We move loaded storage racks inside customers' assembly halls and build our own field equipment.
We need a low, driverless carrier that drives beneath a rack, lifts it, moves it and sets it down.

1. Carry 2,000 kg, with the load's centre up to 100 mm from the rack's middle.
2. Fit our racks: underside 440 mm above the floor, 1,600 mm clear between the legs. They bear on four flat steel plates at 3,120 × 850 mm centres. Midway between the plates at each end is a socket for a Ø44 mm cone, 34 mm high.
3. Raise the rack's feet at least 20 mm off a level floor within 10 s, and hold them there without power.
4. Travel lengthways and sideways without turning the rack. Reach 0.9 m/s laden and stop from full speed within 1 m.
5. Keep every wheel bearing when one stands 10 mm out of the plane of the others.
6. Stay under 3,700 mm long, for our aisles, and under 1,200 kg, for our tail lifts.
7. Work an eight-hour shift, laden for half of it. Charge from our 48 V floor strips, which are 30 mm high, 48 mm apart, and centred 200 mm beside the lane's middle.
8. Let two people change a battery from the side, without a crane.
9. People walk nearby: meet EN ISO 3691-4, watch all four sides, and have stop buttons within reach on both sides.
10. Keep hall dust and tyre dust out of the electrics.
11. We want 20 a year at a build cost of at most €60,000 each. Special tooling must pay for itself at that number.
12. Our shop cuts, welds and machines steel. The mill's table takes 1,300 mm, so a complete chassis or lifting frame can't be machined after welding. Drives, gearboxes and controls should be catalogue items that our technicians can replace on site.

The designer's answer:

**What the rack and floor ask for**

I size with the full 1,200 kg allowed for the vehicle, so 3,200 kg rolls: 31.4 kN, or 7.85 kN on each of four wheels. A load 100 mm off centre adds a roll moment of 2,000 × 9.81 × 0.1 = 1.96 kNm. If one axle 740 mm wide takes it all, its worse wheel bears 7.85 + 1.96/0.74 = 10.5 kN.

The rack's plates are 3,120 mm apart, so the lifting points must reach beyond most of the machinery. The underside at 440 mm leaves little height for a moving structure.

**Three layout choices**

| Choice | Taken | Alternative | Why it loses |
|---|---|---|---|
| Lifting structure | H-shaped frame: one spine, two cross beams | Full lifting deck | A deck 100 mm deep fills heights 320 to 420 mm; over each drive wheel, the steering cables loop up to a height of about 385 mm |
| Travel | Two steered drive wheels on one diagonal, two casters on the other | Two fixed drive wheels, steered by speed difference | It must turn to go sideways; the body's diagonal is 3,098 mm over its rounded corners, the legs leave 1,600 mm |
| Floor contact | One wheel pair on a cross rocker | Four wheels on a rigid chassis | On a floor 10 mm out of plane, a wheel hangs free |

The rocker tilts ±1.5°, which accepts 740 × sin 1.5° = 19 mm at one wheel. The price is support on three points. At mid-length the support triangle is only 185 mm wide to each side, and 160 mm on the fixed caster's side when that trails inward, so the 100 mm limit on the load's centre is a real one.

**Lifting 2 t with one motor**

Four screw jacks stand at X ±1,365, Y ±180 mm. One motor drives them all through two line shafts and two bevel boxes. Four separately driven jacks would need four drives and electronic synchronising; the shafts tie the ends together mechanically and serve the cost aim.

- **Force:** payload and frame need about 22 kN. The motor gives 1,500 W × 0.22 assumed efficiency / 0.010 m/s = 33 kN; I rate it at 30.
- **Worst jack:** 4.9 kN share + 1.96/0.36 = 5.4 kN of roll + its share of the frame, about 11 kN. The jacks are rated 25 kN.
- **Holding:** a Tr30 × 6 screw has a lead angle of 4.0°, below the 5.7° friction angle at a coefficient of 0.1. The motor also has a brake.

The pads stand 195 mm outside the jacks, which bends the spine with 10.5 kN × 0.195 m = 2.05 kNm. A 150 × 100 × 5 tube sees 30 MPa at its cable holes. Its ends tilt about 3.5 mrad.

Neither large weldment can be machined, so the lift must accept scatter. Each Ø39.2 post runs in one short Ø40 bush and can tilt 20 mrad. Guide housings and jack heads shift in oversize holes to suit the two weldments. Two long, close bushes per post would jam.

Two cones locate the rack and take its sideways force. A holding magnet in each outer pad adds hold-down.

**Drive and steering against the load**

| Axis | Needed | Available |
|---|---|---|
| Each drive wheel | (3,200 × 0.25 m/s² + 2% rolling drag) × 0.1 m / 2 = 71 Nm | 3.2 Nm × 30 × 0.9 = 86 Nm |
| Steering | 0.5 × 10.8 kN × 0.08 m / 4 = 108 Nm | 150 Nm rated, through 40:1 and an 18:90 gear pair |
| Wheel and hub reducer | 10.5 kN; 10.8 with the caster beside it trailing outward; briefly 16.8 if sideways braking puts a whole axle's load on it | 1,200 kg = 11.8 kN; briefly 1,800 kg = 17.7 kN |
| Caster | 10.5 kN; 11.3 when it trails inward; briefly 16.8, as above | 1,500 kg = 14.7 kN; briefly 1,800 kg = 17.7 kN |

Steering turns ±110°, past the 90° that sideways travel needs. Each motor's 3 Nm spring brake gives 90 Nm at the wheel, 1.8 kN for the pair and 0.56 m/s² laden; the drives must be set to brake no harder, as their peak of 200 Nm at the wheel is over twice that. Brakes of 6 Nm would give 1.1 m/s², which in sideways travel tips the vehicle onto the rocker's stop with the common centre of mass above about 0.9 m.

**Chassis without a large mill**

Two rails run from bulkhead to bulkhead, through two ribs, and a shelf at each end carries the jacks. The shelf is drilled after welding, from the lifting frame's jig. Shims take up the rocker's fit. Seats that need accuracy lie in pieces small enough for the mill.

| Pieces | Material | Process and what it asks |
|---|---|---|
| Rails, ribs, bulkheads, shelves, gussets | S355, 8 and 12 mm | Cut from plate; flat shapes, holes from jigs |
| Wheel plates, turntables | S355, 20 mm | Cut; gear and bearing seats milled |
| Spine, cross beams | S355 tube | Sawn and drilled; hand holes milled in the beams |
| Ring gears, pinions, pivot pins | 42CrMo4 | Turned; gears hobbed |
| Posts, housings, couplings, wheel hubs | C45 | Turned |
| Magnet and centre pads | Aluminium 6061 | Milled in two set-ups |
| Shoulders, doors, end panels | DC01, 2 mm | Laser-cut; shoulders rolled |
| Lids | S355, 2 mm | Laser-cut; tubes beneath bear a person |
| Corner caps | DC01, 3 mm | Drawn in an open-ended tool; they curve both ways |

Plate, tube and jigs suit 20 vehicles a year; castings would need patterns for each large piece.

Bought parts include motors, reducers, slewing rings, jacks, bevel boxes, casters, batteries, scanners and controls. The lifting frame's sensors, magnets and lamps run to a catalogue input and output module, since a board of our own couldn't be replaced from stock.

**Cables and dust**

Gland plates close the ribs' windows between wheels and electrics, and the fans draw through filters. Each drive unit's three cables lie in a free 850 mm loop that takes the steering twist. Two hanging loops follow the lift into the spine.

**Assembly and service**

1. Weld and paint the chassis; raise the rocker from below and push in its pins.
2. Bolt up the drive units and casters.
3. Fit the lift motor, shafts, jacks, guide housings and electrical trays.
4. Lower the lifting frame, let its posts set the housings, then tighten these from below.
5. Add pads, batteries and covers.

A battery door hangs on two hooks and two thumb screws. Behind it, a 46 kg pack slides out under a bar with 8 mm to spare.

**Check against the brief**

| Need | Verdict |
|---|---|
| 2,000 kg, 100 mm off centre | Met at rest, with about 9% in hand at the drive wheel. Missed for tall racks when braking sideways: the 3 Nm brakes tip the vehicle only with the common centre of mass above about 1.7 m, but at a friction coefficient of 0.4 both drive wheels grip only up to about 0.9 m. Above it the relieved one slips and the stop grows longer. Weaker brakes won't do, as it takes 0.51 m/s² to stop in 0.8 m after 0.2 m of reaction; another remedy has to be worked out. Braking sideways is to be tested with low racks too. It briefly adds to one wheel's load: drive wheels, hub reducers and casters are bought to bear 17.7 kN for a moment, and an axle can put at most 2 × 7.85 + 1.96/1.85 = 16.8 kN on one wheel, with the load off centre lengthways |
| Under the rack | Met: 426 mm high over the grilles, 1,445 mm wide over the side scanners. With one wheel on a 10 mm rise the highest point reaches about 436 mm |
| Plates and sockets | Met: pads at 3,120 × 850 mm, cones Ø44 × 34 |
| Raise 20 mm in 10 s | Met: pads rise from 388 to 468 mm in 8 s, which lifts the rack 28 mm; tyre squash to be tested |
| Hold without power | Met: self-locking screws and a brake |
| Both directions, 0.9 m/s | Met: 100 rpm on a 200 mm wheel is 1.05 m/s |
| Stop in 1 m | Missed sideways with tall racks, as the first row says. Otherwise to be tested: 0.72 m braking + 0.2 m reaction = 0.92 m from 0.9 m/s, while both drive wheels grip. From the 1.05 m/s that the motors can reach, it would take 0.98 + 0.23 = 1.21 m, so the drives must be limited to 0.9 m/s. Lengthways, 0.9 kN of braking on a lightly loaded drive wheel, which bears 7.85 − 1.96/0.74 = 5.2 kN at rest, needs a friction coefficient of about 0.2; sideways it needs 0.4 with the common centre of mass at about 0.9 m |
| 10 mm floor error | Met: 19 mm |
| Length, mass | Length met: 3,292 mm over the range sensors. Mass estimated at 1,070 kg, from the pieces' volumes and catalogue weights; to be weighed |
| Eight-hour shift | To be tested: 9.6 kWh against an estimated 750 W average, 6 kWh. Running laden throughout at 1,200 W would empty the packs |
| Floor charging | To be tested: sprung contacts hang at 26 mm, so the strips press them 4 mm |
| Battery change | Met: two people slide the pack out from the side; the lid above comes off first, to reach the rear screws |
| EN ISO 3691-4 | To be assessed: four scanners, two stop buttons on each side |
| Dust | To be tested |
| €60,000, tooling | Not costed, nor is the corner caps' press tool; one lift motor, passive casters, plate and tube serve the price |
| Shop, catalogue parts | Mill limit met: the longest milled piece is 1,250 mm. Catalogue parts missed: the steering's gear pair is our own. Toothed slewing rings with stock pinions must replace it; the rings' height, bore and screw circles and the pinions' distance have to be worked out |

Two weak spots remain. The gap between cross beam and end scanner closes to 26 mm as the lift comes down, so the lift runs only at standstill, after a sounder, with the end fields clear. The rails see at most 93 MPa of bending beside their large windows, before local bending there; that needs a load test.

The model that follows has neither the toothed slewing rings nor the remedy for tall racks. Both hold up its release, and for the second I need to know how high the centre of mass of your loaded racks can lie.

design.py (build123d, millimetres) builds the pieces and their assembly, and ends with product, the parts list, where each made piece names the folder of its shop programs. Part 1 of 4:

FILE: design.py
"""Low-profile underride AGV: two steered drive wheels, two casters and an H-shaped lift frame on four screw jacks."""
import math
from functools import cache, partial

from build123d import *


CUT = Mode.SUBTRACT
STANDING = (Align.CENTER, Align.CENTER, Align.MIN)
SIDES = (1, -1)


def grid(x, y, about=(0, 0)):
    return [(about[0] + i * x, about[1] + j * y) for i in SIDES for j in SIDES]


def polar(radius, angle):
    return radius * math.cos(math.radians(angle)), radius * math.sin(math.radians(angle))


def bolt_circle(d, count, start=0):
    return [polar(d / 2, start + 360 * k / count) for k in range(count)]


CLEAR = {3: 3.4, 4: 4.5, 5: 5.5, 6: 6.6, 8: 9, 10: 11, 12: 13.5, 16: 17.5}  # ISO 273 medium
PITCH = {3: 0.5, 4: 0.7, 5: 0.8, 6: 1, 8: 1.25, 10: 1.5, 12: 1.75, 16: 2, 20: 2.5}
LEAD_IN, FIT, SEAT = 0.5, 0.04, 1  # chamfer at seats; how much a spigot is under its bore; what is faced off a plate under a bearing

# Body
DECK, SKIRT_Z, HALF_W, HALF_L, SHOULDER_R = 420, 40, 625, 1460, 130
BELT_Z, BELT_Y = DECK - SHOULDER_R, HALF_W - SHOULDER_R  # where the shoulder's curve ends and begins
RIB_X, BULKHEAD_X, RIB_T = 612, 1226, 12
RIB_OUT, BULKHEAD_OUT = RIB_X + RIB_T, BULKHEAD_X + RIB_T
BAY_X, BAY_L = (RIB_OUT + BULKHEAD_X) / 2, BULKHEAD_X - RIB_OUT
RAIL_Y, RAIL_T, RAIL_STEP_Z = 110, 8, 200
RAIL_OUT = RAIL_Y + RAIL_T
BULKHEAD_WINDOW, BULKHEAD_WINDOW_AT = (100, 90), (230, 280)
RIB_WINDOWS = {"Upper gland plate": ((270, 60, 20), (285, 355)), "Lower gland plate": ((400, 110, 30), (365, 175))}  # size and corner, place; these plates shut them
GLAND_RIM = 9  # from the window to the screws, and from these to the plate's edge
SKIRT_T, SILL_Z, DOOR_Z, FLOOR_T = 6, 92, 175, 6
SKIRT_IN = HALF_W - SKIRT_T
CORNER, CORNER_T = HALF_L - BULKHEAD_OUT, 3
CORNER_Y = HALF_W - CORNER
WALL_Y = CORNER_Y - RIB_T
CORNER_PLUG = (34, 263)  # from the bulkhead, above the floor
WELD_PLAY, ROOT_GAP = 0.2, 0.1

# Covers
COVER_T, SEAM, LID_Y = 2, 1, 390
UNDER_DECK = DECK - COVER_T
LEDGE_W, LEDGE_T = 42, 5
LONG_STRINGER, DECK_TUBE, DECK_WALL, DECK_TUBE_R, BELT_H = (20, 40), (20, 20), 2, 4, 20  # the tubes under the lids bear a person
DECK_BAR_X, DECK_BAR_L = (-270, 0, 270), LID_Y - LONG_STRINGER[0] / 2 - RAIL_OUT
LID_SCREW_Y, SHOULDER_SCREW_Y, SHOULDER_SCREW_ANGLE = (135, 365), 405, 25
DOOR_SCREW, THUMB_SCREW, END_SCREW_Y, END_SCREW_Z = (250, 280), (285, 262), 370, (107, 255)
END_TOP = 276
HANDLE, HANDLE_CUT, HANDLE_SCREW, HANDLE_T = (114, 90), (93, 67), (50.5, 38.5), 4
HANDLE_Y, LONG_HANDLE_X, SHORT_HANDLE_X, DOOR_HANDLE = 250, 382, 196, (288, 167)
GRILLE, FAN_GRILLE, GRILLE_RIM, GRILLE_Y, GRILLE_X, FAN_X = 138, 108, 7, 246, 175, 517
BUTTON_ANGLE, BUTTON_X, BUTTON_HOLE, AERIAL_X, AERIAL_HOLE = 58, 684, 22.5, 541, 16.5
EYE_X, EYE_HOLE, TOP_PLUG_X, PLUG_Y, DOOR_PLUG = 680, 22, 1172, 466, (160, 252)
PLUGS = {"Top plug": (36, 20, COVER_T), "Door plug": (26, 20, COVER_T), "Corner plug": (50, 40, CORNER_T)}  # head, hole, wall
PANEL, PANEL_AT, BEZEL_W, BEZEL_T = (172, 136), (-514, 180), 9, 4
PANEL_SCREWS = grid(46, (PANEL[1] - BEZEL_W) / 2)
GAUGE_AT, GAUGE_D, DISPLAY_AT, DISPLAY = (-26, 29), 46, (-38, -28), (56, 38)
SOCKET_FLANGE, SOCKET_CUT, SOCKET_SCREWS = (80, 43), (48, 35), grid(35, 16)  # bulkhead housing of size 6B, DIN EN 175301-801
SOCKET_AT, SOCKET_PLATE, SOCKET_T = (-707, 221), (80, 68), 4
SWITCH_X, SWITCH_Z = {"Key switch": -70, "Reset button": 0, "Sounder": 70}, 215  # in a door of the far side
SCANNER_X, SCANNER_Z, SCANNER_W, SCANNER_H, SCANNER_BACK = 475, 98, 155, 168, 58
SCANNER_HOLES = [(s * 50, z) for s in SIDES for z in (23, 73)]  # above the cradle's foot
CRADLE_T, CRADLE_W, CRADLE_H, CRADLE_FOOT, CRADLE_HOLE = 5, 140, 88, 48, (35, 36)
CRADLE_PAD = (24, 110, 12)  # lowers the end scanners, so that a finger fits under the cross beam
DOOR_STOP, DOOR_STOP_X = (40, 20), 368
HOOK_W, HOOK_PLAY, HOOK_BITE, HOOK_ANGLE, HOOK_LEGS = 24, 0.6, 12, 30, (18, 26)  # a battery door hangs behind its stops
GUARD_T, GUARD_NOSE, GUARD_ROOT, GUARD_END, GUARD_OUT, GUARD_SCREW = 4, 65, 162, 208, 75, 190
GUARD_Z, GUARD_H, GUARD_R, BRACKET_R = (SKIRT_Z + SILL_Z) / 2, 50, 10, (30, 6)  # corners: of the guard's ears, of the bracket's nose and foot
BRACKET_T, BRACKET_W, BRACKET_OUT, BRACKET_H, BRACKET_Z, BRACKET_SCREW, FLOOR_SENSOR_OUT = 3, 70, 58, 38, 81, (25, 57), 38
LUG = (84, 50, 35)

# Running gear
WHEEL_Y, WHEEL_D, WHEEL_W, HUB_D, HUB_BORE, HUB_WEB = 370, 200, 80, 165, 149, 14
AXLE_Z, BOND_LINE = WHEEL_D / 2, 0.06
PLATE_T, DRIVE_PLATE_Z, DRIVE_PLATE_W, CASTER_PLATE_Z, CASTER_PLATE_W = 20, 290, 280, 255, 170
CASTER_SCREWS, CASTER_TRAIL, CASTER_WHEEL_Y, CASTER_WHEEL_W = grid(70, 52.5), 50, 37, 50
MODULE, RING_TEETH, PINION_TEETH, BACKLASH = 3, 90, 18, 0.2
PINION_X = MODULE * (RING_TEETH + PINION_TEETH) / 2
GEAR_H, GEAR_WEB, GEAR_PILOT, GEAR_PILOT_H, PILOT_PLAY, CABLE_BORE = 35, 10, 110, 5, 0.16, 90
SLEW_D, SLEW_RACE, SLEW_H, SLEW_STEP, SLEW_PILOT = 230, 176, 30, 4, 100
SLEW_OUTER_SCREWS, SLEW_INNER_SCREWS = bolt_circle(208, 8, 22.5), bolt_circle(144, 8, 22.5)
GEAR_SEAT_W, SLEW_SEAT_D, STEER_SEAT_D = 280, 180, 84  # milled faces
FIXTURE_HOLES = [(55, 115), (-55, 115), (0, -150)]  # hold the welded carrier on the mill
GEAR_Z = DRIVE_PLATE_Z + SEAT - GEAR_H
SLEW_Z = DRIVE_PLATE_Z + SEAT - GEAR_WEB - SLEW_H - SLEW_STEP
TABLE_TOP = SLEW_Z + SEAT
TABLE_Z = TABLE_TOP - PLATE_T
PINION_H, STEER_SHAFT, STEER_KEY, STEER_PILOT, PINION_SEAT = 25, 20, (6, 12.8), 60, GEAR_Z - TABLE_Z - SEAT
STEER_SCREWS = bolt_circle(70, 4, 45)
STEER_RANGE, STOP_R, STOP_D, STOP_H = 110, 215, 20, 38
SENSOR_ANGLE, BUFFER_ANGLE, BUFFER_D, BUFFER_BORE = 115, 121, 26, 19.4  # the post's edge trips the sensor at 112 degrees and meets the buffer at 115
BUFFERS = [polar(STOP_R, s * BUFFER_ANGLE - 90) for s in SIDES]
STEER_SENSORS = [polar(STOP_R, s * SENSOR_ANGLE - 90) for s in SIDES]
BUNDLE = [(14, 0), (8, -16), (10, 16)]  # a drive unit's power, feedback and steering cables: diameter, place beside the axis
LOOP_R, BUNDLE_Z, BORE_CLAMP_H = 100, 358, 13  # they lie in a free loop above the plate, which takes the steering twist
CLAMP_X, CLAMP_SCREW_Y, CHEEK_NOTCH = -135, (-36, -56), (56, 26)
STEER_LEAD = (PINION_X, 78)  # where the steering motor's cable turns down
LEAD_ANGLE = math.degrees(math.atan2(STEER_LEAD[1], STEER_LEAD[0] - BUNDLE[2][1]))
LEAD_CLAMP, LEAD_SCREW = Pos(*STEER_LEAD) * Rot(0, 0, LEAD_ANGLE) * Pos(-44, 0), Pos(0, 15)
CHEEK_Y, CHEEK_W, CHEEK_R, MOTOR_PILOT, GUSSET_X, GUSSET = 55, 200, 83, 110, 78, (55, 50)
REDUCER_SCREWS, MOTOR_SCREWS, HUB_SCREWS, HUB_PILOT = bolt_circle(130, 6), bolt_circle(145, 4, 45), bolt_circle(76, 8), 50
REDUCER_FLANGE, REDUCER_RATIO, MOTOR_FLANGE, MOTOR_L, MOTOR_SHAFT = 12, 30, 12, 140, 19
PIVOT_Z, PIVOT_D, PIVOT_FLANGE, PIVOT_SCREWS = 135, 50, 100, bolt_circle(78, 4, 45)
BOSS_D, BOSS_BORE, BOSS_L, THRUST_D, THRUST_T, ROCKER_PLAY = 90, 60, 40, 76, 2.5, 0.5
SHIM_T = 3  # each pack is stacked 1 to 6 thick, to suit the two weldments
BOSS_INSET = SHIM_T + ROCKER_PLAY + THRUST_T
PIVOT_FIT, BUSH_GRIP = 0.15, 0.06  # ribs and bosses are welded on a mandrel through their bores; bushes are s6
ROCKER_INSET, ROCKER_HALF, ROCKER_GAP = 16, 520, 3.1
ROCKER_L = BAY_L - 2 * (ROCKER_INSET + RIB_T)
ROCKER_RANGE, PIVOT_L = 1.5, RIB_T + BOSS_INSET + BOSS_L

# Lift
STROKE, LIFT_X, JACK_Y, POST_Y = 80, 1365, 180, 318
SPINE, SPINE_X, TUBE_T, TUBE_R = (150, 100), 1305, 5, 10
SPINE_Z = DECK - SPINE[1]
SPINE_VENT_X = 503
SPINE_CABLE, SPINE_GLAND, CLIP_DROP, LOOP_CLAMP, TRUNK_D = (330, 45), (20, 1.5), 34, (575, 236), 8
BEAM, BEAM_X, BEAM_TOP, BEAM_HALF, BEAM_CAP_T = (160, 80), 1560, 360, 500, 5
BEAM_T, BEAM_R = 8, 12
HAND_HOLE, HATCH, HATCH_SCREWS, HATCH_Y, BOX_Y = 110, 130, grid(54, 54), 420, 190  # underneath, at each outer pad and for the distributor
BEAM_IN, BEAM_Z = BEAM_X - BEAM[0] / 2, BEAM_TOP - BEAM[1] / 2
LIFT_PLATE_Y, LIFT_PLATE_Z, LIFT_CABLE_X = 360, BEAM_TOP - PLATE_T, 1385
CHEEK_X, CHEEK_DROP_Z = (1140, 1395, 1476, 1564), 384
HOOD_T, HOOD_W, HOOD_SCREW = 2, 130, (1455, 40)
PAD, PAD_T, PAD_CHAMFER, PAD_Y, PAD_SCREW, CENTRE_SCREW, MAT_T = 135, 25, 7, 425, 50, 36, 3
MAT, CENTRE_MAT, MAT_Y = (156, 188), (156, 146), 409
PAD_Z = BEAM_TOP + MAT_T
MAGNET_D, MAGNET_H, MAGNET_LEAD, SENSOR_WELL = 95, 19, 30, (26, 10)
CONE_D, CONE_TIP, CONE_H, CONE_FOOT, CONE_SPIGOT = 44, 20, 34, 8, (25, 6)
CUBE_AT, CUBE_SCREWS, CUBE_CABLE = (1412, 246), [(0, 10), (0, -10)], (1512, 272.5)
LAMP_D, LAMP_SCREWS, RANGE_SENSOR_X, RANGE_SENSOR_SCREWS = 78, [(22, 0), (-22, 0)], 1612, [(0, 28), (0, -28)]
CAP_D, CAP_H, CAP_PIN = 80, 32, (6, 8)
CAP_THREAD, POST_THREAD, STOP_THREAD = (20, 25), (20, 27), (19, 24)  # tapped and drilled depth
# Each post runs in one short bush, so that it can tilt 20 mrad: the laden spine bends 3, welding leaves 5. Pressing the bush and chroming the post take 0.08 of the play
BUSH_BORE, BUSH_L, GUIDE_PLAY = 40, 30, 0.8
POST_D, POST_SPIGOT, POST_STUD, POST_HOLE, COLLAR_D, COLLAR_T = BUSH_BORE - GUIDE_PLAY, 30, 16, 48, 64, 10
SHELF_Z, SHELF_X = 200, 1445
SHELF_UNDER = SHELF_Z - RIB_T
UPPER_GUSSET, GUSSET_TAIL, GUSSET_R = (62, 115, 12), (100, 10), 30  # width at the tail, height, width at the top; the tail runs under the jaw coupling
GUSSET_LAP = 20  # the end with the fixed wheels bears the load's roll, so its shelf gussets are backed by two more, lapped onto the rails
POST_Z = SHELF_UNDER - STROKE
GUIDE_D, GUIDE_BORE, GUIDE_H, GUIDE_FLANGE, GUIDE_SCREWS, BUSH_FLANGE = 65, 50, 120, 110, bolt_circle(88, 4, 45), (60, 5)
JACK_H, JACK_HALF, WORM_OFFSET, JACK_SLIDE, JACK_SCREWS = 82, 52, 45, 32, grid(53, 40, (-15, 0))
SHAFT_Z, WORM_X = SHELF_Z + JACK_H / 2, LIFT_X - WORM_OFFSET
SHAFT_D, SHAFT_KEY, KEYWAY_DEPTH, KEY_L, KEY_INSET, SHAFT_GAP = 16, (5, 10.3), 3, 22, 15, 2
BEVEL_HALF, BEVEL_NOSE, BEVEL_ARM, BEVEL_SCREWS, LIFT_SHAFT_HALF = 35, 70, 80, grid(25, 25), 85
LINE_X = LIFT_SHAFT_HALF + SHAFT_GAP
LINE_L = WORM_X - BEVEL_NOSE - SHAFT_GAP - LINE_X
COUPLING_D, COUPLING_L, SET_SCREW_X = 32, 60, 16
SHAFT_TUBE, TUBE_X, TONGUE_R = (45, 2), (54, 1246), 40  # the guard round each line shaft, borne by a tongue of rib and bulkhead
LIFT_MOTOR_X, LIFT_MOTOR_Z, LIFT_MOTOR_SCREWS = 40, 135, grid(58, 95, (0, -55))
FLAG_W, FLAG_Z, LIMIT_SLOT, SENSOR_GAP = 50, 300, (24, 12.5), 2  # a tab of the spine cheek passes two sensors, set in slots of the rail
LIMITS = [(CHEEK_X[0] + FLAG_W / 2, FLAG_Z + travel) for travel in (2, STROKE - 2)]
SETTING = 3  # guide housings and jack heads shift this far in their holes, to suit the two weldments
TRACK_SCREW, TRACK_Z, TRACK_FOOT_SCREW = (60, 70), 50, (45, 70)

# Electrics
BATTERY, BATTERY_Y, BATTERY_SCREWS, BATTERY_FOOT = (440, 420, 170), 385, grid(234, 120), (248, 150, 4)  # the foot's half length, half width and thickness
BATTERY_PLAY, BATTERY_FLARE, BATTERY_KEY, BAR_W = 1, (27, 66), (80, 30, 20), 14  # the guides' play, and their flare's width and length; the key's x, width and length
TRAY, TRAY_T, TRAY_AT, TRAY_SCREWS, MOUNT_H = (320, 340), 4, (425, 330), grid(130, 160), 20
TRAY_Z = SILL_Z + MOUNT_H
CHARGE_AT, CHARGE_SCREWS, SHOE_Y, SHOE_Z = (425, -200), grid(80, 35), 24, 26  # the floor contacts pass 70 inside the wheels' lane and 10 under the skirts
CHARGE_CABLE, FLOOR_CABLE = (245, -195), (330, -570)
DUCT, DUCT_Z, DUCT_SCREW_X = (440, 60, 50), 330, 180
CROSSING, CROSSING_AT = (200, 50, 4), (450, 291)  # closed trunking over the line shaft, from bay to bay: width, height, corner; x, z
TUNNEL_CABLE, MOTOR_CABLE, DRIVE_CABLE, SIDE_CABLE = (-582, 298), (243, 150), (WHEEL_Y, 355), (540, 200)  # the first two in a rail, the others in a gland plate
DEVICES = {  # length, width, height, sockets
    "Servo drive": (160, 100, 50, 5), "Steering drive": (130, 80, 40, 4), "Converter": (160, 98, 38, 3), "Contactor": (66, 66, 75, 3),
    "Main fuse": (110, 40, 45, 2), "Isolator": (90, 70, 80, 4), "Vehicle controller": (180, 120, 55, 6), "Safety controller": (120, 100, 95, 5),
    "Radio": (100, 60, 30, 3), "Field box": (290, 60, 30, 12), "Fuse block": (190, 60, 45, 8), "Steering fuse": (70, 34, 35, 2), "Motion monitor": (80, 56, 60, 3), "IO module": (124, 90, 40, 4)}
TRAYS = {
    "Drive tray": [("Servo drive", 50, 95), ("Motion monitor", -105, 117), ("Steering fuse", -105, 55), ("Field box", 0, -8), ("Steering drive", -70, -100), ("Radio", 85, -100)],
    "Power tray": [("Servo drive", -45, 100), ("Contactor", 105, 100), ("Fuse block", -50, -10), ("Contactor", 105, -10), ("Isolator", -80, -110), ("Main fuse", 75, -110)],
    "Control tray": [("Vehicle controller", 0, 100), ("Safety controller", -82, -12), ("Converter", -28, -115), ("Contactor", 110, -112), ("IO module", 78, -10)]}
BEAM_BOX, BOX_SCREWS, BOX_PORTS = (44, 90, 24), [(0, 38), (0, -38)], grid(10, 9) + grid(10, 27)
SHELF_CABLE = (BULKHEAD_OUT + 26, 70)
RUBBER_GRIP = 0.4  # how much a grommet is over its hole
GROMMETS = {  # hole, wall, and each cable's diameter and place; they are split, so that a lead keeps its plugs
    "Floor grommet": (32, FLOOR_T, [(4, 0, 0)]), "Charge grommet": (32, FLOOR_T, [(8, 0, 6), (8, 0, -6)]), "Floor blank": (32, FLOOR_T, []),
    "Shelf grommet": (24, RIB_T, [(5, 0, 0)]), "Skirt grommet": (18, SKIRT_T + BRACKET_T, [(4, 0, 0)]),
    "Plate grommet": (40, PLATE_T, [(TRUNK_D, 0, 0)]), "Inlet grommet": (25, BEAM_T, [(TRUNK_D, 0, 0)]), "Beam grommet": (12, BEAM_T, [(4, 0, 0)]),
    "Drive grommet": (50, COVER_T, [*[(d, x, BUNDLE_Z - DRIVE_CABLE[1]) for d, x in BUNDLE], (4, 7, -13), (4, -7, -13)]),
    "Limit grommet": (50, COVER_T, [(4, 0, -6), (4, 0, 6)]), "Gland blank": (50, COVER_T, []),
    "Button grommet": (32, COVER_T, [(5, 0, 6)]), "Side grommet": (32, COVER_T, [(5, 0, 6), (7, 0, -6)]),
    "Tunnel grommet": (32, RAIL_T, [(TRUNK_D, -LOOP_CLAMP[0] - TUNNEL_CABLE[0], -3), (7, -5, 7), (5, -7, -7)]),
    "Motor grommet": (50, RAIL_T, [(17, -6, 0), (8, 12, 0)]), "Rail blank": (50, RAIL_T, []), "Tube grommet": (52, RIB_T, [(SHAFT_TUBE[0] - RUBBER_GRIP, 0, 0)])}
EAR, EAR_T, SOCKET_H, SOCKET_PITCH = 12, 3, 12, 24
IO_PORTS = [(-48, -33), (41, -33), (-32, 33), (28, 33)]  # the IO module's supply, CAN, and trunks to ends A and B


# Features that several pieces share
def circles(d, points, mode=CUT):
    with Locations(*points):
        Circle(d / 2, mode=mode)


def windows(length, height, radius, points):
    with Locations(*points):
        RectangleRounded(length, height, radius, mode=CUT)


def span(x, y, mode=Mode.ADD):
    with Locations((sum(x) / 2, sum(y) / 2)):
        Rectangle(abs(x[1] - x[0]), abs(y[1] - y[0]), mode=mode)


def block(x, y, z, mode=Mode.ADD):
    with Locations((sum(x) / 2, sum(y) / 2, sum(z) / 2)):
        Box(abs(x[1] - x[0]), abs(y[1] - y[0]), abs(z[1] - z[0]), mode=mode)


def rods(d, levels, points=((0, 0),), mode=Mode.ADD, on=Plane.XY):
    with Locations(*[on.location * Pos(x, y, min(levels)) for x, y in points]):
        Cylinder(d / 2, abs(levels[1] - levels[0]), align=STANDING, mode=mode)


def bores(d, levels, points=((0, 0),), on=Plane.XY):
    rods(d, levels, points, CUT, on)


def turned(*outline, mode=Mode.ADD):
    """Revolves an outline of (radius, z) about Z."""
    with BuildSketch(Plane.XZ) as section:
        Polygon(*outline, align=None)
    revolve(section.sketch, Axis.Z, mode=mode)


def drill_point(d):
    return d / 2 / math.tan(math.radians(70))


def blind_thread(size, thread, depth):
    """The outline of a blind tapped hole, from its mouth to the drill's point."""
    core = size - PITCH[size]
    return [(size / 2, 0), (size / 2, thread), (core / 2, thread), (core / 2, depth), (0, depth + drill_point(core))]


def keyway(key, levels, way=1):
    block((0, way * key[1]), (-key[0] / 2, key[0] / 2), levels, CUT)


def strip_section(points, thickness, radius):
    """The section of a bent strip: points are the corners of its middle line, radius is inside the bends."""
    with BuildSketch() as section:
        with BuildLine():
            FilletPolyline(*points, radius=radius + thickness / 2)
        trace(line_width=thickness)
    return section.sketch


def gear_outline(teeth, phase):
    pitch = MODULE * teeth / 2
    base, tip, root = pitch * math.cos(math.radians(20)), pitch + MODULE, pitch - 1.25 * MODULE
    involute = lambda r: math.degrees(math.tan(a := math.acos(min(base / r, 1))) - a)
    half = lambda r: math.degrees((math.pi * MODULE - BACKLASH) / 4 / pitch) + involute(pitch) - involute(r)
    foot = max(base, root)
    flank = [foot, (2 * foot + tip) / 3 + 0.3, tip]
    edges = []
    for k in range(teeth):
        middle, after = phase + 360 * k / teeth, phase + 360 * (k + 1) / teeth
        rise, fall = ([polar(r, middle + s * half(r)) for r in flank[::-s]] for s in (-1, 1))
        floor = [fall[-1], *([polar(root, middle + half(foot)), polar(root, after - half(foot))] if root < base else []), polar(foot, after - half(foot))]
        edges += [Edge.make_three_point_arc(*rise), Edge.make_line(rise[-1], fall[0]), Edge.make_three_point_arc(*fall)]
        edges += [Edge.make_line(a, b) for a, b in zip(floor, floor[1:])]
    return Face(Wire(edges))


def on_shoulder(x, angle, depth=0):
    """A place on the near shoulder, angle from upright, z outward."""
    out = Vector(0, -math.sin(math.radians(angle)), math.cos(math.radians(angle)))
    return Plane(Vector(x, -BELT_Y, BELT_Z) + out * (SHOULDER_R - depth), (1, 0, 0), out)


def tube_section(width, height, wall, radius):
    with BuildSketch() as section:
        RectangleRounded(width, height, radius)
        RectangleRounded(width - 2 * wall, height - 2 * wall, radius - wall, mode=CUT)
    return section.sketch


def grommet_holes(name, points):
    circles(GROMMETS[name][0], points)


def shaft_tongue():
    span((-TONGUE_R, TONGUE_R), (RAIL_STEP_Z, SHAFT_Z))
    circles(2 * TONGUE_R, [(0, SHAFT_Z)], Mode.ADD)
    grommet_holes("Tube grommet", [(0, SHAFT_Z)])


def hull_section():
    with BuildSketch() as section:
        span((-HALF_W, HALF_W), (SKIRT_Z, DECK))
        fillet(section.vertices().group_by(Axis.Y)[-1], SHOULDER_R)
        for s in SIDES:
            span((s * SKIRT_IN, s * HALF_W), (SKIRT_Z, DOOR_Z), CUT)
        circles(PIVOT_D, [(0, PIVOT_Z)])
        circles(8, [(y, PIVOT_Z + z) for y, z in PIVOT_SCREWS])
    return section.sketch


def gland_screws(name):
    (length, height, _), (y, z) = RIB_WINDOWS[name]
    middle = [(y, z + s * (height / 2 + GLAND_RIM)) for s in SIDES] * (length > 300)
    return grid(length / 2 + GLAND_RIM, height / 2 + GLAND_RIM, (y, z)) + middle


GLAND_SCREWS = [at for name in RIB_WINDOWS for at in gland_screws(name)]


# Chassis
def make_rail():
    with BuildPart() as part:
        with BuildSketch():
            span((-BULKHEAD_X, BULKHEAD_X), (RAIL_STEP_Z, UNDER_DECK))
            span((-RIB_X + WELD_PLAY, RIB_X - WELD_PLAY), (SKIRT_Z + 20, RAIL_STEP_Z))
            windows(CROSSING[0] + 2 * WELD_PLAY, CROSSING[1] + WELD_PLAY, CROSSING[2], [(s * CROSSING_AT[0], CROSSING_AT[1] + WELD_PLAY / 2) for s in SIDES])
            grommet_holes("Tunnel grommet", [TUNNEL_CABLE])
            grommet_holes("Motor grommet", [MOTOR_CABLE])
            windows(400, 90, 30, [(s * BAY_X, 295) for s in SIDES])
            circles(5, [(s * DUCT_SCREW_X, DUCT_Z) for s in SIDES])
            circles(CLEAR[5], [(-LOOP_CLAMP[0], LOOP_CLAMP[1])])
            with Locations(*LIMITS):
                SlotOverall(*LIMIT_SLOT, rotation=90, mode=CUT)
        extrude(amount=RAIL_T)
    return part.part


def make_rib():
    with BuildPart() as part:
        with BuildSketch():
            add(hull_section())
            span((-RAIL_OUT - WELD_PLAY, RAIL_OUT + WELD_PLAY), (RAIL_STEP_Z, DECK), CUT)
            for size, (y, z) in RIB_WINDOWS.values():
                windows(*size, [(s * y, z) for s in SIDES])
            circles(5, [(s * y, z) for s in SIDES for y, z in GLAND_SCREWS])
            shaft_tongue()
        extrude(amount=RIB_T)
    return part.part


def make_bulkhead():
    with BuildPart() as part:
        with BuildSketch():
            add(hull_section())
            span((-RAIL_Y, RAIL_Y), (RAIL_STEP_Z + 10, DECK), CUT)
            shaft_tongue()
            windows(*BULKHEAD_WINDOW, 5, [(s * BULKHEAD_WINDOW_AT[0], BULKHEAD_WINDOW_AT[1]) for s in SIDES])
            windows(200, 80, 25, [(s * 255, 120) for s in SIDES])
            windows(150, 150, 30, [(s * 510, 155) for s in SIDES])
            circles(6, [(s * TRACK_SCREW[0], TRACK_SCREW[1]) for s in SIDES])
        extrude(amount=RIB_T)
    return part.part


def side_skirt(guarded):
    with BuildPart() as part:
        with BuildSketch():
            span((-BULKHEAD_OUT, BULKHEAD_OUT), (SKIRT_Z, DOOR_Z))
            span((-RIB_X, RIB_X), (SILL_Z, DOOR_Z), CUT)
            if guarded:
                circles(CLEAR[8], [(s * GUARD_SCREW, GUARD_Z) for s in SIDES])
                circles(5, [(s * BRACKET_SCREW[0], BRACKET_SCREW[1]) for s in SIDES])
                grommet_holes("Skirt grommet", [(0, BRACKET_SCREW[1])])
        extrude(amount=SKIRT_T)
    return part.part


def make_near_skirt():
    return side_skirt(True)


def make_far_skirt():
    return side_skirt(False)


def make_end_skirt():
    with BuildPart() as part:
        with BuildSketch():
            span((-WALL_Y, WALL_Y), (SKIRT_Z, SILL_Z))
            scanner_window(0, CRADLE_PAD[2])
        extrude(amount=SKIRT_T)
    return part.part


CRADLE_Y = HALF_W - SCANNER_BACK - CRADLE_HOLE[1]
CRADLE_X = HALF_L - SCANNER_BACK - CRADLE_HOLE[1]


def make_bay_floor():
    with BuildPart() as part:
        with BuildSketch():
            span((-RIB_X, RIB_X), (-SKIRT_IN, -RAIL_OUT))
            circles(6, [(x, y - BATTERY_Y) for x, y in BATTERY_SCREWS])
            circles(6, [(s * TRAY_AT[0] + x, y - TRAY_AT[1]) for s in SIDES for x, y in TRAY_SCREWS])
            circles(6, [(SCANNER_X + s * CRADLE_HOLE[0], -CRADLE_Y) for s in SIDES])
            circles(6, [(CHARGE_AT[0] + x, CHARGE_AT[1] + y) for x, y in CHARGE_SCREWS])
            grommet_holes("Floor grommet", [CHARGE_CABLE, FLOOR_CABLE])
            windows(340, 280, 40, [(0, -BATTERY_Y)])
        extrude(amount=FLOOR_T)
    return part.part


def make_battery_guide():  # welded along its outer edge
    (flare, lead), length = BATTERY_FLARE, 2 * BATTERY_FOOT[1] + 10
    with BuildPart() as part:
        with BuildSketch():
            Polygon((0, 0), (0, -length), (flare, -length - lead), (flare + BAR_W, -length - lead), (BAR_W, -length), (BAR_W, 0), align=None)
        extrude(amount=RAIL_T)
    return part.part


def make_battery_stop():  # its key lets a pack home only with the poles to the right
    x, width, length = BATTERY_KEY
    with BuildPart() as part:
        with BuildSketch():
            span((-BATTERY_FOOT[1], BATTERY_FOOT[1]), (0, BAR_W))
            Polygon((x - width / 2, 0), (x - width / 4, -length), (x + width / 4, -length), (x + width / 2, 0), align=None)
        extrude(amount=RAIL_T)
    return part.part


def gland_plate(name, grommet, at):  # bedded on sealant, between the wheels and the electrics
    (length, height, _), middle = RIB_WINDOWS[name]
    with BuildPart() as part:
        with BuildSketch():
            with Locations(middle):
                RectangleRounded(length + 4 * GLAND_RIM, height + 4 * GLAND_RIM, 6)
            circles(CLEAR[5], gland_screws(name))
            grommet_holes(grommet, [at])
        extrude(amount=COVER_T)
    return part.part


def make_upper_gland_plate():
    return gland_plate("Upper gland plate", "Drive grommet", DRIVE_CABLE)


def make_lower_gland_plate():
    return gland_plate("Lower gland plate", "Side grommet", SIDE_CABLE)


def make_corner_wall():
    with BuildPart() as part:
        with BuildSketch() as outline:
            span((0, CORNER), (SKIRT_Z, DECK))
            fillet(outline.vertices().group_by(Axis.Y)[-1].sort_by(Axis.X)[-1], SHOULDER_R)
            windows(140, 90, 25, [(100, 115)])
        extrude(amount=RIB_T)
    return part.part


WRAP_LINE = [(CORNER - CORNER_T / 2, 0), (CORNER - CORNER_T / 2, CORNER - CORNER_T / 2), (0, CORNER - CORNER_T / 2)]


def corner_wrap(plug_on):
    with BuildPart() as part:
        extrude(strip_section(WRAP_LINE, CORNER_T, SHOULDER_R - CORNER_T), BELT_Z - SKIRT_Z, dir=(0, 0, 1))
        bores(PLUGS["Corner plug"][1], (-CORNER - 1, CORNER + 1), [(CORNER_PLUG[0], CORNER_PLUG[1] - SKIRT_Z)], plug_on)
    return part.part


def make_left_corner_wrap():
    return corner_wrap(Plane.XZ)


def make_right_corner_wrap():
    return corner_wrap(Plane.YZ)


def dome(inset):
    """The rounded pan of which a corner cap is one quarter, inset from its outside."""
    with BuildPart() as pan:
        with BuildSketch():
            Rectangle(2 * (CORNER - SHOULDER_R), 2 * (CORNER - SHOULDER_R))
        extrude(amount=-1)
        offset(amount=SHOULDER_R - inset, kind=Kind.ARC)
        split(bisect_by=Plane.XY)
    return pan.part


def make_corner_cap():  # welded to its wrap and dressed flush: two pieces
    with BuildPart() as part:
        add(dome(0))
        add(dome(CORNER_T), mode=CUT)
        block((ROOT_GAP, CORNER + 1), (ROOT_GAP, CORNER + 1), (0, SHOULDER_R + 1), Mode.INTERSECT)
    return part.part


def shoulder_line(depth, y, z):
    return [(-y, DECK - depth), (-HALF_W + depth, DECK - depth), (-HALF_W + depth, z)]


LEDGE_LINE = shoulder_line(COVER_T + LEDGE_T / 2, RAIL_OUT + WELD_PLAY, DOOR_Z + 15)
LEDGE_R = SHOULDER_R - COVER_T - LEDGE_T


def make_cover_ledge():
    with BuildPart() as part:
        extrude(Plane.YZ * strip_section(LEDGE_LINE, LEDGE_T, LEDGE_R), LEDGE_W / 2, both=True)
        bores(5, (DECK - 10, DECK), [(0, -y) for y in (*LID_SCREW_Y, SHOULDER_SCREW_Y)])
        bores(5, (-10, 0), on=on_shoulder(0, SHOULDER_SCREW_ANGLE))
    return part.part


def deck_tube(size, length):
    with BuildPart() as part:
        extrude(Plane.YZ * tube_section(*size, DECK_WALL, DECK_TUBE_R), length / 2, both=True)
    return part.part


def make_long_stringer():
    return deck_tube(LONG_STRINGER, 2 * (RIB_X - LEDGE_W))


def make_short_stringer():
    return deck_tube(DECK_TUBE, BAY_L - 2 * LEDGE_W)


def make_deck_bar():
    return deck_tube(DECK_TUBE, DECK_BAR_L)


def make_long_belt_bar():
    with BuildPart() as part:
        with BuildSketch():
            span((LEDGE_W - RIB_X, RIB_X - LEDGE_W), (BELT_Z - BELT_H, BELT_Z))
            with Locations(*[(s * THUMB_SCREW[0], THUMB_SCREW[1] + 5) for s in SIDES]):
                RectangleRounded(30, 34, 6)
            circles(6, [(s * THUMB_SCREW[0], THUMB_SCREW[1]) for s in SIDES])
        extrude(amount=SKIRT_T)
    return part.part


def make_short_belt_bar():
    with BuildPart() as part:
        with BuildSketch():
            span((LEDGE_W - BAY_L / 2, BAY_L / 2 - LEDGE_W), (BELT_Z - BELT_H - 4, BELT_Z))
            circles(5, [(s * DOOR_SCREW[0], DOOR_SCREW[1]) for s in SIDES])
        extrude(amount=LEDGE_T)
    return part.part


def make_end_ledge():
    with BuildPart() as part:
        with BuildSketch():
            reach = WALL_Y - END_SCREW_Y
            span((-reach, reach), (SILL_Z + 3, END_TOP - 4))
            circles(5, [(0, z) for z in END_SCREW_Z])
        extrude(amount=LEDGE_T)
    return part.part


def make_lifting_lug():  # takes a DIN 580 M20 eye bolt
    with BuildPart() as part:
        block((0, LUG[0]), (-LUG[1] / 2, LUG[1] / 2), (0, LUG[2]))
        block((0, LEDGE_W + WELD_PLAY), (-LUG[1], LUG[1]), (LUG[2] - LEDGE_T, LUG[2]), CUT)
        bores(20, (0, LUG[2]), [(EYE_X - RIB_OUT, 0)])
    return part.part


def make_door_stop():  # welded at its ends
    with BuildPart() as part:
        block((-DOOR_STOP[0] / 2, DOOR_STOP[0] / 2), (0, LEDGE_T), (0, DOOR_STOP[1]))
    return part.part


def make_cradle_pad():
    with BuildPart() as part:
        with BuildSketch():
            Rectangle(*CRADLE_PAD[:2])
            circles(6, [(0, s * CRADLE_HOLE[0]) for s in SIDES])
        extrude(amount=CRADLE_PAD[2])
    return part.part


def make_jack_shelf():
    with BuildPart() as part:
        with BuildSketch():
            span((BULKHEAD_OUT, SHELF_X), (-WALL_Y, WALL_Y))
            windows(120, SCANNER_W + 16, 10, [(HALF_L - SCANNER_BACK + 56, 0)])
            with Locations(*[(LIFT_X + JACK_SLIDE / 2, s * JACK_Y) for s in SIDES]):
                SlotCenterToCenter(JACK_SLIDE, 46, mode=CUT)
            circles(POST_HOLE, [(LIFT_X, s * POST_Y) for s in SIDES])
            circles(CLEAR[10], [(LIFT_X + x, s * JACK_Y + y) for s in SIDES for x, y in JACK_SCREWS])
            circles(CLEAR[8], [(WORM_X + x, y) for x, y in BEVEL_SCREWS])
            circles(8 + SETTING, [(LIFT_X + x, s * POST_Y + y) for s in SIDES for x, y in GUIDE_SCREWS])
            grommet_holes("Shelf grommet", [SHELF_CABLE])
        extrude(amount=RIB_T)
    return part.part


def make_shelf_gusset():
    with BuildPart() as part:
        with BuildSketch():
            Polygon((0, 0), (0, -120), (20, -120), (190, -15), (190, 0), align=None)
        extrude(amount=RAIL_T)
    return part.part


def make_upper_gusset():  # leads the shelf's moment into the rail, and runs out in a soft toe
    width, height, top = UPPER_GUSSET
    throat = (width, GUSSET_TAIL[1])
    with BuildPart() as part:
        with BuildSketch() as outline:
            Polygon((0, 0), (GUSSET_TAIL[0], 0), GUSSET_TAIL, throat, (top, height), (0, height), align=None)
            fillet(outline.vertices().sort_by_distance(throat)[0], GUSSET_R)
        extrude(amount=RAIL_T)
    return part.part


def make_motor_plate():
    with BuildPart() as part:
        with BuildSketch():
            span((-RAIL_Y, RAIL_Y), (SKIRT_Z + 30 - SHAFT_Z, 60))
            circles(COUPLING_D + 8, [(0, 0)])
            circles(CLEAR[10], LIFT_MOTOR_SCREWS)
        extrude(amount=RIB_T)
    return part.part


def drive_plate(length):  # its end seams lie 133 or more from the milled seat, and are welded from both sides in turn
    with BuildPart() as part:
        with BuildSketch():
            Rectangle(length, DRIVE_PLATE_W)
            circles(GEAR_PILOT, [(0, 0)])
            circles(CLEAR[10], SLEW_OUTER_SCREWS)
            circles(CLEAR[10], BUFFERS)
            circles(6, [(CLAMP_X, y) for y in CLAMP_SCREW_Y])
            circles(12, STEER_SENSORS)
        extrude(amount=PLATE_T)
        block((-GEAR_SEAT_W / 2, GEAR_SEAT_W / 2), (-DRIVE_PLATE_W, DRIVE_PLATE_W), (0, SEAT), CUT)
    return part.part


def caster_plate(length):
    with BuildPart() as part:
        with BuildSketch():
            Rectangle(length, CASTER_PLATE_W)
            circles(CLEAR[12], CASTER_SCREWS)
        extrude(amount=PLATE_T)
    return part.part


def make_fixed_drive_plate():
    return drive_plate(BAY_L)


def make_fixed_caster_plate():
    return caster_plate(BAY_L)


# Rocker
def make_rocker_drive_plate():
    return drive_plate(ROCKER_L)


def make_rocker_caster_plate():
    return caster_plate(ROCKER_L)


def make_rocker_beam():
    saddle, top = RAIL_STEP_Z - ROCKER_GAP, DRIVE_PLATE_Z + PLATE_T + 12
    half = [(RAIL_OUT + 15, saddle), (210, top), (ROCKER_HALF, top), (ROCKER_HALF, CASTER_PLATE_Z - 15), (150, 70)]
    with BuildPart() as part:
        with BuildSketch() as outline:
            Polygon(*[(-y, z) for y, z in half], *half[::-1], align=None)
            fillet(outline.vertices(), 10)
            circles(BOSS_D + 2 * WELD_PLAY, [(0, PIVOT_Z)])
        extrude(amount=RIB_T)
    return part.part


def make_rocker_boss():
    r, bore = BOSS_D / 2, BOSS_BORE / 2
    with BuildPart() as part:
        turned((bore + LEAD_IN, 0), (r, 0), (r, BOSS_L), (bore, BOSS_L), (bore, LEAD_IN))
    return part.part


def make_pivot_pin():
    r = (PIVOT_D - PIVOT_FIT) / 2
    with BuildPart() as part:
        turned((0, -RIB_T), (PIVOT_FLANGE / 2, -RIB_T), (PIVOT_FLANGE / 2, 0), (r, 0), (r, PIVOT_L - 1), (r - 1, PIVOT_L), (0, PIVOT_L))
        bores(CLEAR[8], (-RIB_T, 0), PIVOT_SCREWS)
    return part.part


# Drive unit
def make_turntable():
    with BuildPart() as part:
        with BuildSketch() as outline:
            Polygon((-110, 138), (-110, -40), (-22, -STOP_R - 20), (22, -STOP_R - 20), (80, -70), (PINION_X + 48, -46), (PINION_X + 48, 46), (110, 138), align=None)
            fillet(outline.vertices(), 15)
            circles(SLEW_PILOT + PILOT_PLAY, [(0, 0)])
            circles(STEER_PILOT, [(PINION_X, 0)])
            circles(10, SLEW_INNER_SCREWS)
            circles(CLEAR[6], [(PINION_X + x, y) for x, y in STEER_SCREWS])
            circles(CLEAR[10], [(0, -STOP_R)])
            circles(CLEAR[5], [LEAD_CLAMP * LEAD_SCREW])
            circles(CLEAR[8], FIXTURE_HOLES)
        extrude(amount=PLATE_T)
        bores(SLEW_SEAT_D, (PLATE_T - SEAT, PLATE_T))
        bores(STEER_SEAT_D, (0, SEAT), [(PINION_X, 0)])
    return part.part


def make_carrier_cheek():
    top = TABLE_Z - AXLE_Z
    with BuildPart() as part:
        with BuildSketch():
            Circle(CHEEK_R)
            Polygon((-CHEEK_R, 0), (CHEEK_R, 0), (CHEEK_W / 2, top - GUSSET[1]), (CHEEK_W / 2, top), (-CHEEK_W / 2, top), (-CHEEK_W / 2, top - GUSSET[1]), align=None)
            windows(CHEEK_NOTCH[0], 2 * CHEEK_NOTCH[1], 10, [(0, top)])
            circles(MOTOR_PILOT, [(0, 0)])
            circles(8, REDUCER_SCREWS + MOTOR_SCREWS)
        extrude(amount=PLATE_T)
    return part.part


def make_carrier_gusset():
    with BuildPart() as part:
        with BuildSketch():
            Polygon((0, 0), (0, -GUSSET[1]), (10, -GUSSET[1]), (GUSSET[0], -10), (GUSSET[0], 0), align=None)
        extrude(amount=RAIL_T)
    return part.part


def make_ring_gear():
    pilot, seat = (GEAR_PILOT - PILOT_PLAY) / 2, SLEW_D / 2
    with BuildPart() as part:
        extrude(gear_outline(RING_TEETH, 180 / RING_TEETH), GEAR_H, dir=(0, 0, 1))
        turned((0, GEAR_H), (pilot, GEAR_H), (pilot, GEAR_H + GEAR_PILOT_H - LEAD_IN), (pilot - LEAD_IN, GEAR_H + GEAR_PILOT_H), (0, GEAR_H + GEAR_PILOT_H))
        turned((0, 0), (seat + LEAD_IN, 0), (seat, LEAD_IN), (seat, GEAR_H - GEAR_WEB), (0, GEAR_H - GEAR_WEB), mode=CUT)
        bores(CABLE_BORE, (0, GEAR_H + GEAR_PILOT_H))
        bores(CLEAR[10], (0, GEAR_H), SLEW_OUTER_SCREWS)
    return part.part


def make_pinion():
    r = STEER_SHAFT / 2
    with BuildPart() as part:
        extrude(gear_outline(PINION_TEETH, 0), PINION_H, dir=(0, 0, 1))
        turned((0, 0), (r + LEAD_IN, 0), (r, LEAD_IN), (r, PINION_H), (0, PINION_H), mode=CUT)
        keyway(STEER_KEY, (0, PINION_H))
    return part.part


def make_stop_post():
    with BuildPart() as part:
        turned(*blind_thread(10, *STOP_THREAD)[::-1], (STOP_D / 2, 0), (STOP_D / 2, STOP_H - 1), (STOP_D / 2 - 1, STOP_H), (0, STOP_H))
    return part.part


def make_wheel_hub():
    r, pilot = (HUB_D - BOND_LINE) / 2, HUB_PILOT / 2
    with BuildPart() as part:
        turned((pilot, 0), (r - 1, 0), (r, 1), (r, WHEEL_W - 1), (r - 1, WHEEL_W), (HUB_BORE / 2, WHEEL_W), (HUB_BORE / 2, HUB_WEB), (pilot + LEAD_IN, HUB_WEB), (pilot, HUB_WEB - LEAD_IN))
        bores(CLEAR[8], (0, HUB_WEB), HUB_SCREWS)
    return part.part


# Lift drive and guides
def make_line_shaft():
    with BuildPart() as part:
        rods(SHAFT_D, (0, LINE_L), on=Plane.YZ)
        with BuildSketch(Plane.XY.offset(SHAFT_D / 2)):
            with Locations((KEY_INSET, 0), (LINE_L - KEY_INSET, 0)):
                SlotOverall(KEY_L, SHAFT_KEY[0])
        extrude(amount=-KEYWAY_DEPTH, mode=CUT)  # DIN 6885 keyway
    return part.part


def make_shaft_tube():
    d, wall = SHAFT_TUBE
    with BuildPart() as part:
        rods(d, TUBE_X, on=Plane.YZ)
        bores(d - 2 * wall, TUBE_X, on=Plane.YZ)
    return part.part


def make_coupling():
    r, bore, end = COUPLING_D / 2, SHAFT_D / 2, COUPLING_L / 2
    with BuildPart() as part:
        turned((bore + LEAD_IN, -end), (r - LEAD_IN, -end), (r, LEAD_IN - end), (r, end - LEAD_IN), (r - LEAD_IN, end), (bore + LEAD_IN, end), (bore, end - LEAD_IN), (bore, LEAD_IN - end))
        keyway(SHAFT_KEY, (-end, end))
        bores(6, (-r, 0), [(0, s * SET_SCREW_X) for s in SIDES], Plane.YZ)
    return part.part


def make_guide_housing():
    r, bore = GUIDE_D / 2, GUIDE_BORE / 2
    with BuildPart() as part:
        turned((bore + LEAD_IN, 0), (GUIDE_FLANGE / 2, 0), (GUIDE_FLANGE / 2, RIB_T), (r, RIB_T), (r, GUIDE_H), (bore + LEAD_IN, GUIDE_H), (bore, GUIDE_H - LEAD_IN), (bore, LEAD_IN))
        bores(8, (0, RIB_T), GUIDE_SCREWS)
    return part.part


POST_L = LIFT_PLATE_Z - POST_Z
POST_TOP, POST_NECK, RELIEF = POST_L + PLATE_T + POST_STUD, POST_L + PLATE_T - 6, 4.15


def make_guide_post():
    r, spigot, neck = POST_D / 2, (POST_SPIGOT - FIT) / 2, POST_NECK
    with BuildPart() as part:
        turned(*blind_thread(12, *POST_THREAD)[::-1], (r - 1, 0), (r, 1), (r, POST_L), (spigot, POST_L), (spigot, neck - LEAD_IN), (spigot - LEAD_IN, neck),
               (6.5, neck), (6.5, neck + RELIEF), (8, neck + RELIEF), (8, POST_TOP - 1.5), (6.5, POST_TOP), (0, POST_TOP))
    return part.part


def make_stop_collar():
    with BuildPart() as part:
        with BuildSketch():
            Circle(COLLAR_D / 2)
            circles(CLEAR[12], [(0, 0)])
        extrude(amount=COLLAR_T)
    return part.part


# Lift frame
CAP_PINS = bolt_circle(60, 2, 20)


def make_post_cap():
    r = CAP_D / 2
    with BuildPart() as part:
        turned(*blind_thread(16, *CAP_THREAD)[::-1], (r, 0), (r, CAP_H - 1.5), (r - 1.5, CAP_H), (0, CAP_H))
        bores(CAP_PIN[0], (CAP_H - CAP_PIN[1], CAP_H), CAP_PINS)  # for a pin spanner
    return part.part


SPINE_HOLES = [(1, 6, [(s * SPINE_VENT_X, 0) for s in SIDES]), (-1, SPINE_GLAND[0], [(s * SPINE_CABLE[0], s * SPINE_CABLE[1]) for s in SIDES])]  # top or bottom wall, size, places


def make_spine():
    with BuildPart() as part:
        extrude(Plane.YZ * tube_section(*SPINE, TUBE_T, TUBE_R), SPINE_X, both=True)
        for wall, d, points in SPINE_HOLES:
            bores(d, (0, wall * SPINE[1]), points)
    return part.part


PAD_SCREWS, PAD_SENSOR = grid(PAD_SCREW, PAD_SCREW)[:2] + [(-PAD_SCREW, -PAD_SCREW)], (-PAD_SCREW, PAD_SCREW)
PAD_PLACES = [Pos(0, PAD_Y), Pos(0, -PAD_Y) * Rot(0, 0, 90)]
CENTRE_SCREWS = grid(CENTRE_SCREW, CENTRE_SCREW)


def on_pads(points):
    return [tuple((place * Pos(*p)).position)[:2] for place in PAD_PLACES for p in points]


HAND_HOLES = [(0, y) for y in (-HATCH_Y, BOX_Y, HATCH_Y)]
BEAM_HOLES = [(1, 8, on_pads(PAD_SCREWS) + CENTRE_SCREWS), (1, 16, on_pads([PAD_SENSOR, (MAGNET_LEAD, 0)])), (1, GROMMETS["Beam grommet"][0], [(CUBE_CABLE[0] - BEAM_X, CUBE_CABLE[1])]),
              (-1, 5, [(RANGE_SENSOR_X - BEAM_X + x, y) for x, y in RANGE_SENSOR_SCREWS] + [(x, at + y) for _, at in HAND_HOLES for x, y in HATCH_SCREWS]),
              (-1, 12, [(RANGE_SENSOR_X - BEAM_X, 0)])]
BEAM_INLET = (GROMMETS["Inlet grommet"][0], -10)  # diameter and height of the trunk's hole in the inner wall


def make_cross_beam():
    with BuildPart() as part:
        extrude(Plane.XZ * tube_section(*BEAM, BEAM_T, BEAM_R), BEAM_HALF, both=True)
        for wall, d, points in BEAM_HOLES:
            bores(d, (0, wall * BEAM[1]), points)
        bores(BEAM_INLET[0], (-BEAM[0], 0), [(0, BEAM_INLET[1])], Plane.YZ)
        bores(HAND_HOLE, (-BEAM[1], 0), HAND_HOLES)
    return part.part


def hatch(screws):
    with BuildPart() as part:
        with BuildSketch():
            RectangleRounded(HATCH, HATCH, 10)
            circles(CLEAR[5], screws)
        extrude(amount=COVER_T)
    return part.part


def make_beam_hatch():
    return hatch(HATCH_SCREWS)


def make_box_hatch():  # the distributor comes down with it
    return hatch(HATCH_SCREWS + BOX_SCREWS)


def make_beam_cap():
    with BuildPart() as part:
        with BuildSketch():
            RectangleRounded(*BEAM, BEAM_R)
            circles(4, LAMP_SCREWS)
            circles(12, [(0, 0)])
        extrude(amount=BEAM_CAP_T)
    return part.part


def make_lift_plate():  # the frame is welded on pins through its four post seats; the same jig drills the shelves
    with BuildPart() as part:
        with BuildSketch():
            span((SPINE_X, BEAM_IN), (-LIFT_PLATE_Y, LIFT_PLATE_Y))
            circles(POST_SPIGOT, [(LIFT_X, s * POST_Y) for s in SIDES])
            circles(16 + SETTING, [(LIFT_X, s * JACK_Y) for s in SIDES])
            grommet_holes("Plate grommet", [(LIFT_CABLE_X, 0)])
            circles(CLEAR[5], [(CUBE_AT[0] + x, CUBE_AT[1] + y) for x, y in CUBE_SCREWS])
            circles(5, [(HOOD_SCREW[0], s * HOOD_SCREW[1]) for s in SIDES])
        extrude(amount=PLATE_T)
    return part.part


def make_spine_cheek():
    start, crest, foot, end = CHEEK_X
    low = SPINE_Z + 6
    with BuildPart() as part:
        with BuildSketch():
            Polygon((start, DECK), (start, low), (SPINE_X, low), (SPINE_X, BEAM_TOP), (end, BEAM_TOP), (end, CHEEK_DROP_Z), (foot, CHEEK_DROP_Z), (crest, DECK), align=None)
            span((start, start + FLAG_W), (FLAG_Z, low))
        extrude(amount=RIB_T)
    return part.part


HOOD_LINE = [(BEAM_IN - 10, BEAM_TOP + HOOD_T / 2), (1436, BEAM_TOP + HOOD_T / 2), (1424, 386), (1328, 400)]


def make_cable_hood():
    with BuildPart() as part:
        extrude(Plane.XZ * strip_section(HOOD_LINE, HOOD_T, HOOD_T), HOOD_W / 2, both=True)
        bores(CLEAR[5], (BEAM_TOP, BEAM_TOP + HOOD_T), [(HOOD_SCREW[0], s * HOOD_SCREW[1]) for s in SIDES])
    return part.part


def pad_outline():
    with BuildSketch() as outline:
        Rectangle(PAD, PAD)
        chamfer(outline.vertices(), PAD_CHAMFER)
    return outline.sketch


SUNK = {6: 13.6, 8: 18}  # ISO 10642 heads
CENTRE_WELL = (15, 9)

def make_magnet_pad():
    with BuildPart() as part:
        extrude(pad_outline(), PAD_T)
        bores(MAGNET_D + 2, (PAD_T - MAGNET_H, PAD_T))
        bores(SENSOR_WELL[0], (PAD_T - SENSOR_WELL[1], PAD_T), [PAD_SENSOR])
        bores(12, (0, PAD_T), [PAD_SENSOR])
        bores(CLEAR[8], (0, PAD_T), [(MAGNET_LEAD, 0)])
        with Locations(*[(x, y, PAD_T) for x, y in PAD_SCREWS]):
            CounterSinkHole(CLEAR[8] / 2, SUNK[8] / 2, counter_sink_angle=90)
        with Locations(Rot(180, 0, 0)):
            CounterSinkHole(CLEAR[6] / 2, SUNK[6] / 2, counter_sink_angle=90)
    return part.part


def make_centre_pad():
    with BuildPart() as part:
        extrude(pad_outline(), PAD_T)
        bores(CONE_SPIGOT[0], (PAD_T - CONE_SPIGOT[1] - 1, PAD_T))
        bores(8, (0, PAD_T))
        with Locations(*[(x, y, PAD_T) for x, y in CENTRE_SCREWS]):
            CounterBoreHole(CLEAR[8] / 2, CENTRE_WELL[0] / 2, CENTRE_WELL[1])
    return part.part


CONE_WELL = (14, 10)


def make_locating_cone():
    spigot, hole, seat = (CONE_SPIGOT[0] - FIT) / 2, CLEAR[8] / 2, CONE_H - CONE_WELL[1]
    with BuildPart() as part:
        turned((hole, -CONE_SPIGOT[1]), (spigot - LEAD_IN, -CONE_SPIGOT[1]), (spigot, LEAD_IN - CONE_SPIGOT[1]), (spigot, 0), (CONE_D / 2, 0), (CONE_D / 2, CONE_FOOT),
               (CONE_TIP / 2, CONE_H), (CONE_WELL[0] / 2, CONE_H), (CONE_WELL[0] / 2, seat), (hole, seat))
    return part.part


def make_pad_mat():
    with BuildPart() as part:
        with BuildSketch():
            with Locations((0, MAT_Y - PAD_Y)):
                RectangleRounded(*MAT, 4)
            circles(16, grid(PAD_SCREW, PAD_SCREW) + [(MAGNET_LEAD, 0), (-MAGNET_LEAD, 0), (0, MAGNET_LEAD), (0, -MAGNET_LEAD)])
        extrude(amount=MAT_T)
    return part.part


def make_centre_mat():
    with BuildPart() as part:
        with BuildSketch():
            RectangleRounded(*CENTRE_MAT, 4)
            circles(CLEAR[8], CENTRE_SCREWS)
        extrude(amount=MAT_T)
    return part.part


# Covers
def handle_holes(points):
    windows(*HANDLE_CUT, 6, points)
    circles(CLEAR[4], [p for at in points for p in grid(*HANDLE_SCREW, at)])


def screw_x(length):
    return [s * (length - LEDGE_W) / 2 for s in SIDES]


def lid_outline(length, handle_x):
    with BuildSketch() as outline:
        span((SEAM - length / 2, length / 2 - SEAM), (-LID_Y + SEAM / 2, -RAIL_Y))
        circles(CLEAR[5], [(x, -y) for x in screw_x(length) for y in LID_SCREW_Y])
        handle_holes([(s * handle_x, -HANDLE_Y) for s in SIDES])
    return outline.sketch


def make_long_lid():
    with BuildPart() as part:
        with BuildSketch():
            add(lid_outline(2 * RIB_X, LONG_HANDLE_X))
            for size, x in ((GRILLE, GRILLE_X), (FAN_GRILLE, FAN_X)):
                windows(size - 2 * GRILLE_RIM, size - 2 * GRILLE_RIM, 2, [(s * x, -GRILLE_Y) for s in SIDES])
        extrude(amount=COVER_T)
    return part.part


def make_short_lid():
    with BuildPart() as part:
        extrude(lid_outline(BAY_L, SHORT_HANDLE_X), COVER_T)
    return part.part


SHOULDER_LINE = shoulder_line(COVER_T / 2, LID_Y + SEAM / 2, BELT_Z - 2)


def shoulder(length, top_holes, curve_holes):
    with BuildPart() as part:
        extrude(Plane.YZ * strip_section(SHOULDER_LINE, COVER_T, SHOULDER_R - COVER_T), length / 2 - SEAM, both=True)
        for x, y, d in top_holes + [(x, SHOULDER_SCREW_Y, CLEAR[5]) for x in screw_x(length)]:
            bores(d, (UNDER_DECK, DECK), [(x, -y)])
        for x, angle, d in curve_holes + [(x, SHOULDER_SCREW_ANGLE, CLEAR[5]) for x in screw_x(length)]:
            bores(d, (-5, 1), on=on_shoulder(x, angle))
    return part.part


def make_long_shoulder():
    return shoulder(2 * RIB_X, [], [(s * AERIAL_X, BUTTON_ANGLE, AERIAL_HOLE) for s in SIDES])


def short_shoulder(hand):
    plugs = [(hand * (x - BAY_X), PLUG_Y, d) for x, d in ((EYE_X, EYE_HOLE), (TOP_PLUG_X, PLUGS["Top plug"][1]))]
    return shoulder(BAY_L, plugs, [(hand * (BUTTON_X - BAY_X), BUTTON_ANGLE, BUTTON_HOLE)])


def make_right_shoulder():
    return short_shoulder(1)


def make_left_shoulder():
    return short_shoulder(-1)


DOOR_TOP = SHOULDER_LINE[-1][1] - SEAM


def scanner_window(x, drop=0):
    windows(SCANNER_W + 4, SCANNER_H + 4, 2, [(x, SCANNER_Z - drop + SCANNER_H / 2 + 1)])


def on_panel(point):
    return PANEL_AT[0] + point[0], PANEL_AT[1] + point[1]


def battery_door(with_panel):
    with BuildPart() as part:
        with BuildSketch():
            span((SEAM - RIB_X, RIB_X - SEAM), (SILL_Z + SEAM, DOOR_TOP))
            scanner_window(SCANNER_X)
            span((SCANNER_X - SCANNER_W / 2 - 2, SCANNER_X + SCANNER_W / 2 + 2), (SILL_Z, SCANNER_Z + HOOK_BITE), CUT)  # open below, so that the door lifts off its hooks
            handle_holes([(s * DOOR_HANDLE[0], DOOR_HANDLE[1]) for s in SIDES])
            circles(CLEAR[6], [(s * THUMB_SCREW[0], THUMB_SCREW[1]) for s in SIDES])
            if with_panel:
                circles(CLEAR[4], [on_panel(p) for p in PANEL_SCREWS])
                circles(GAUGE_D + 6, [on_panel(GAUGE_AT)])
                windows(DISPLAY[0] + 6, DISPLAY[1] + 6, 2, [on_panel(DISPLAY_AT)])
        extrude(amount=COVER_T)
    return part.part


def make_near_battery_door():
    return battery_door(True)


def make_far_battery_door():
    return battery_door(False)
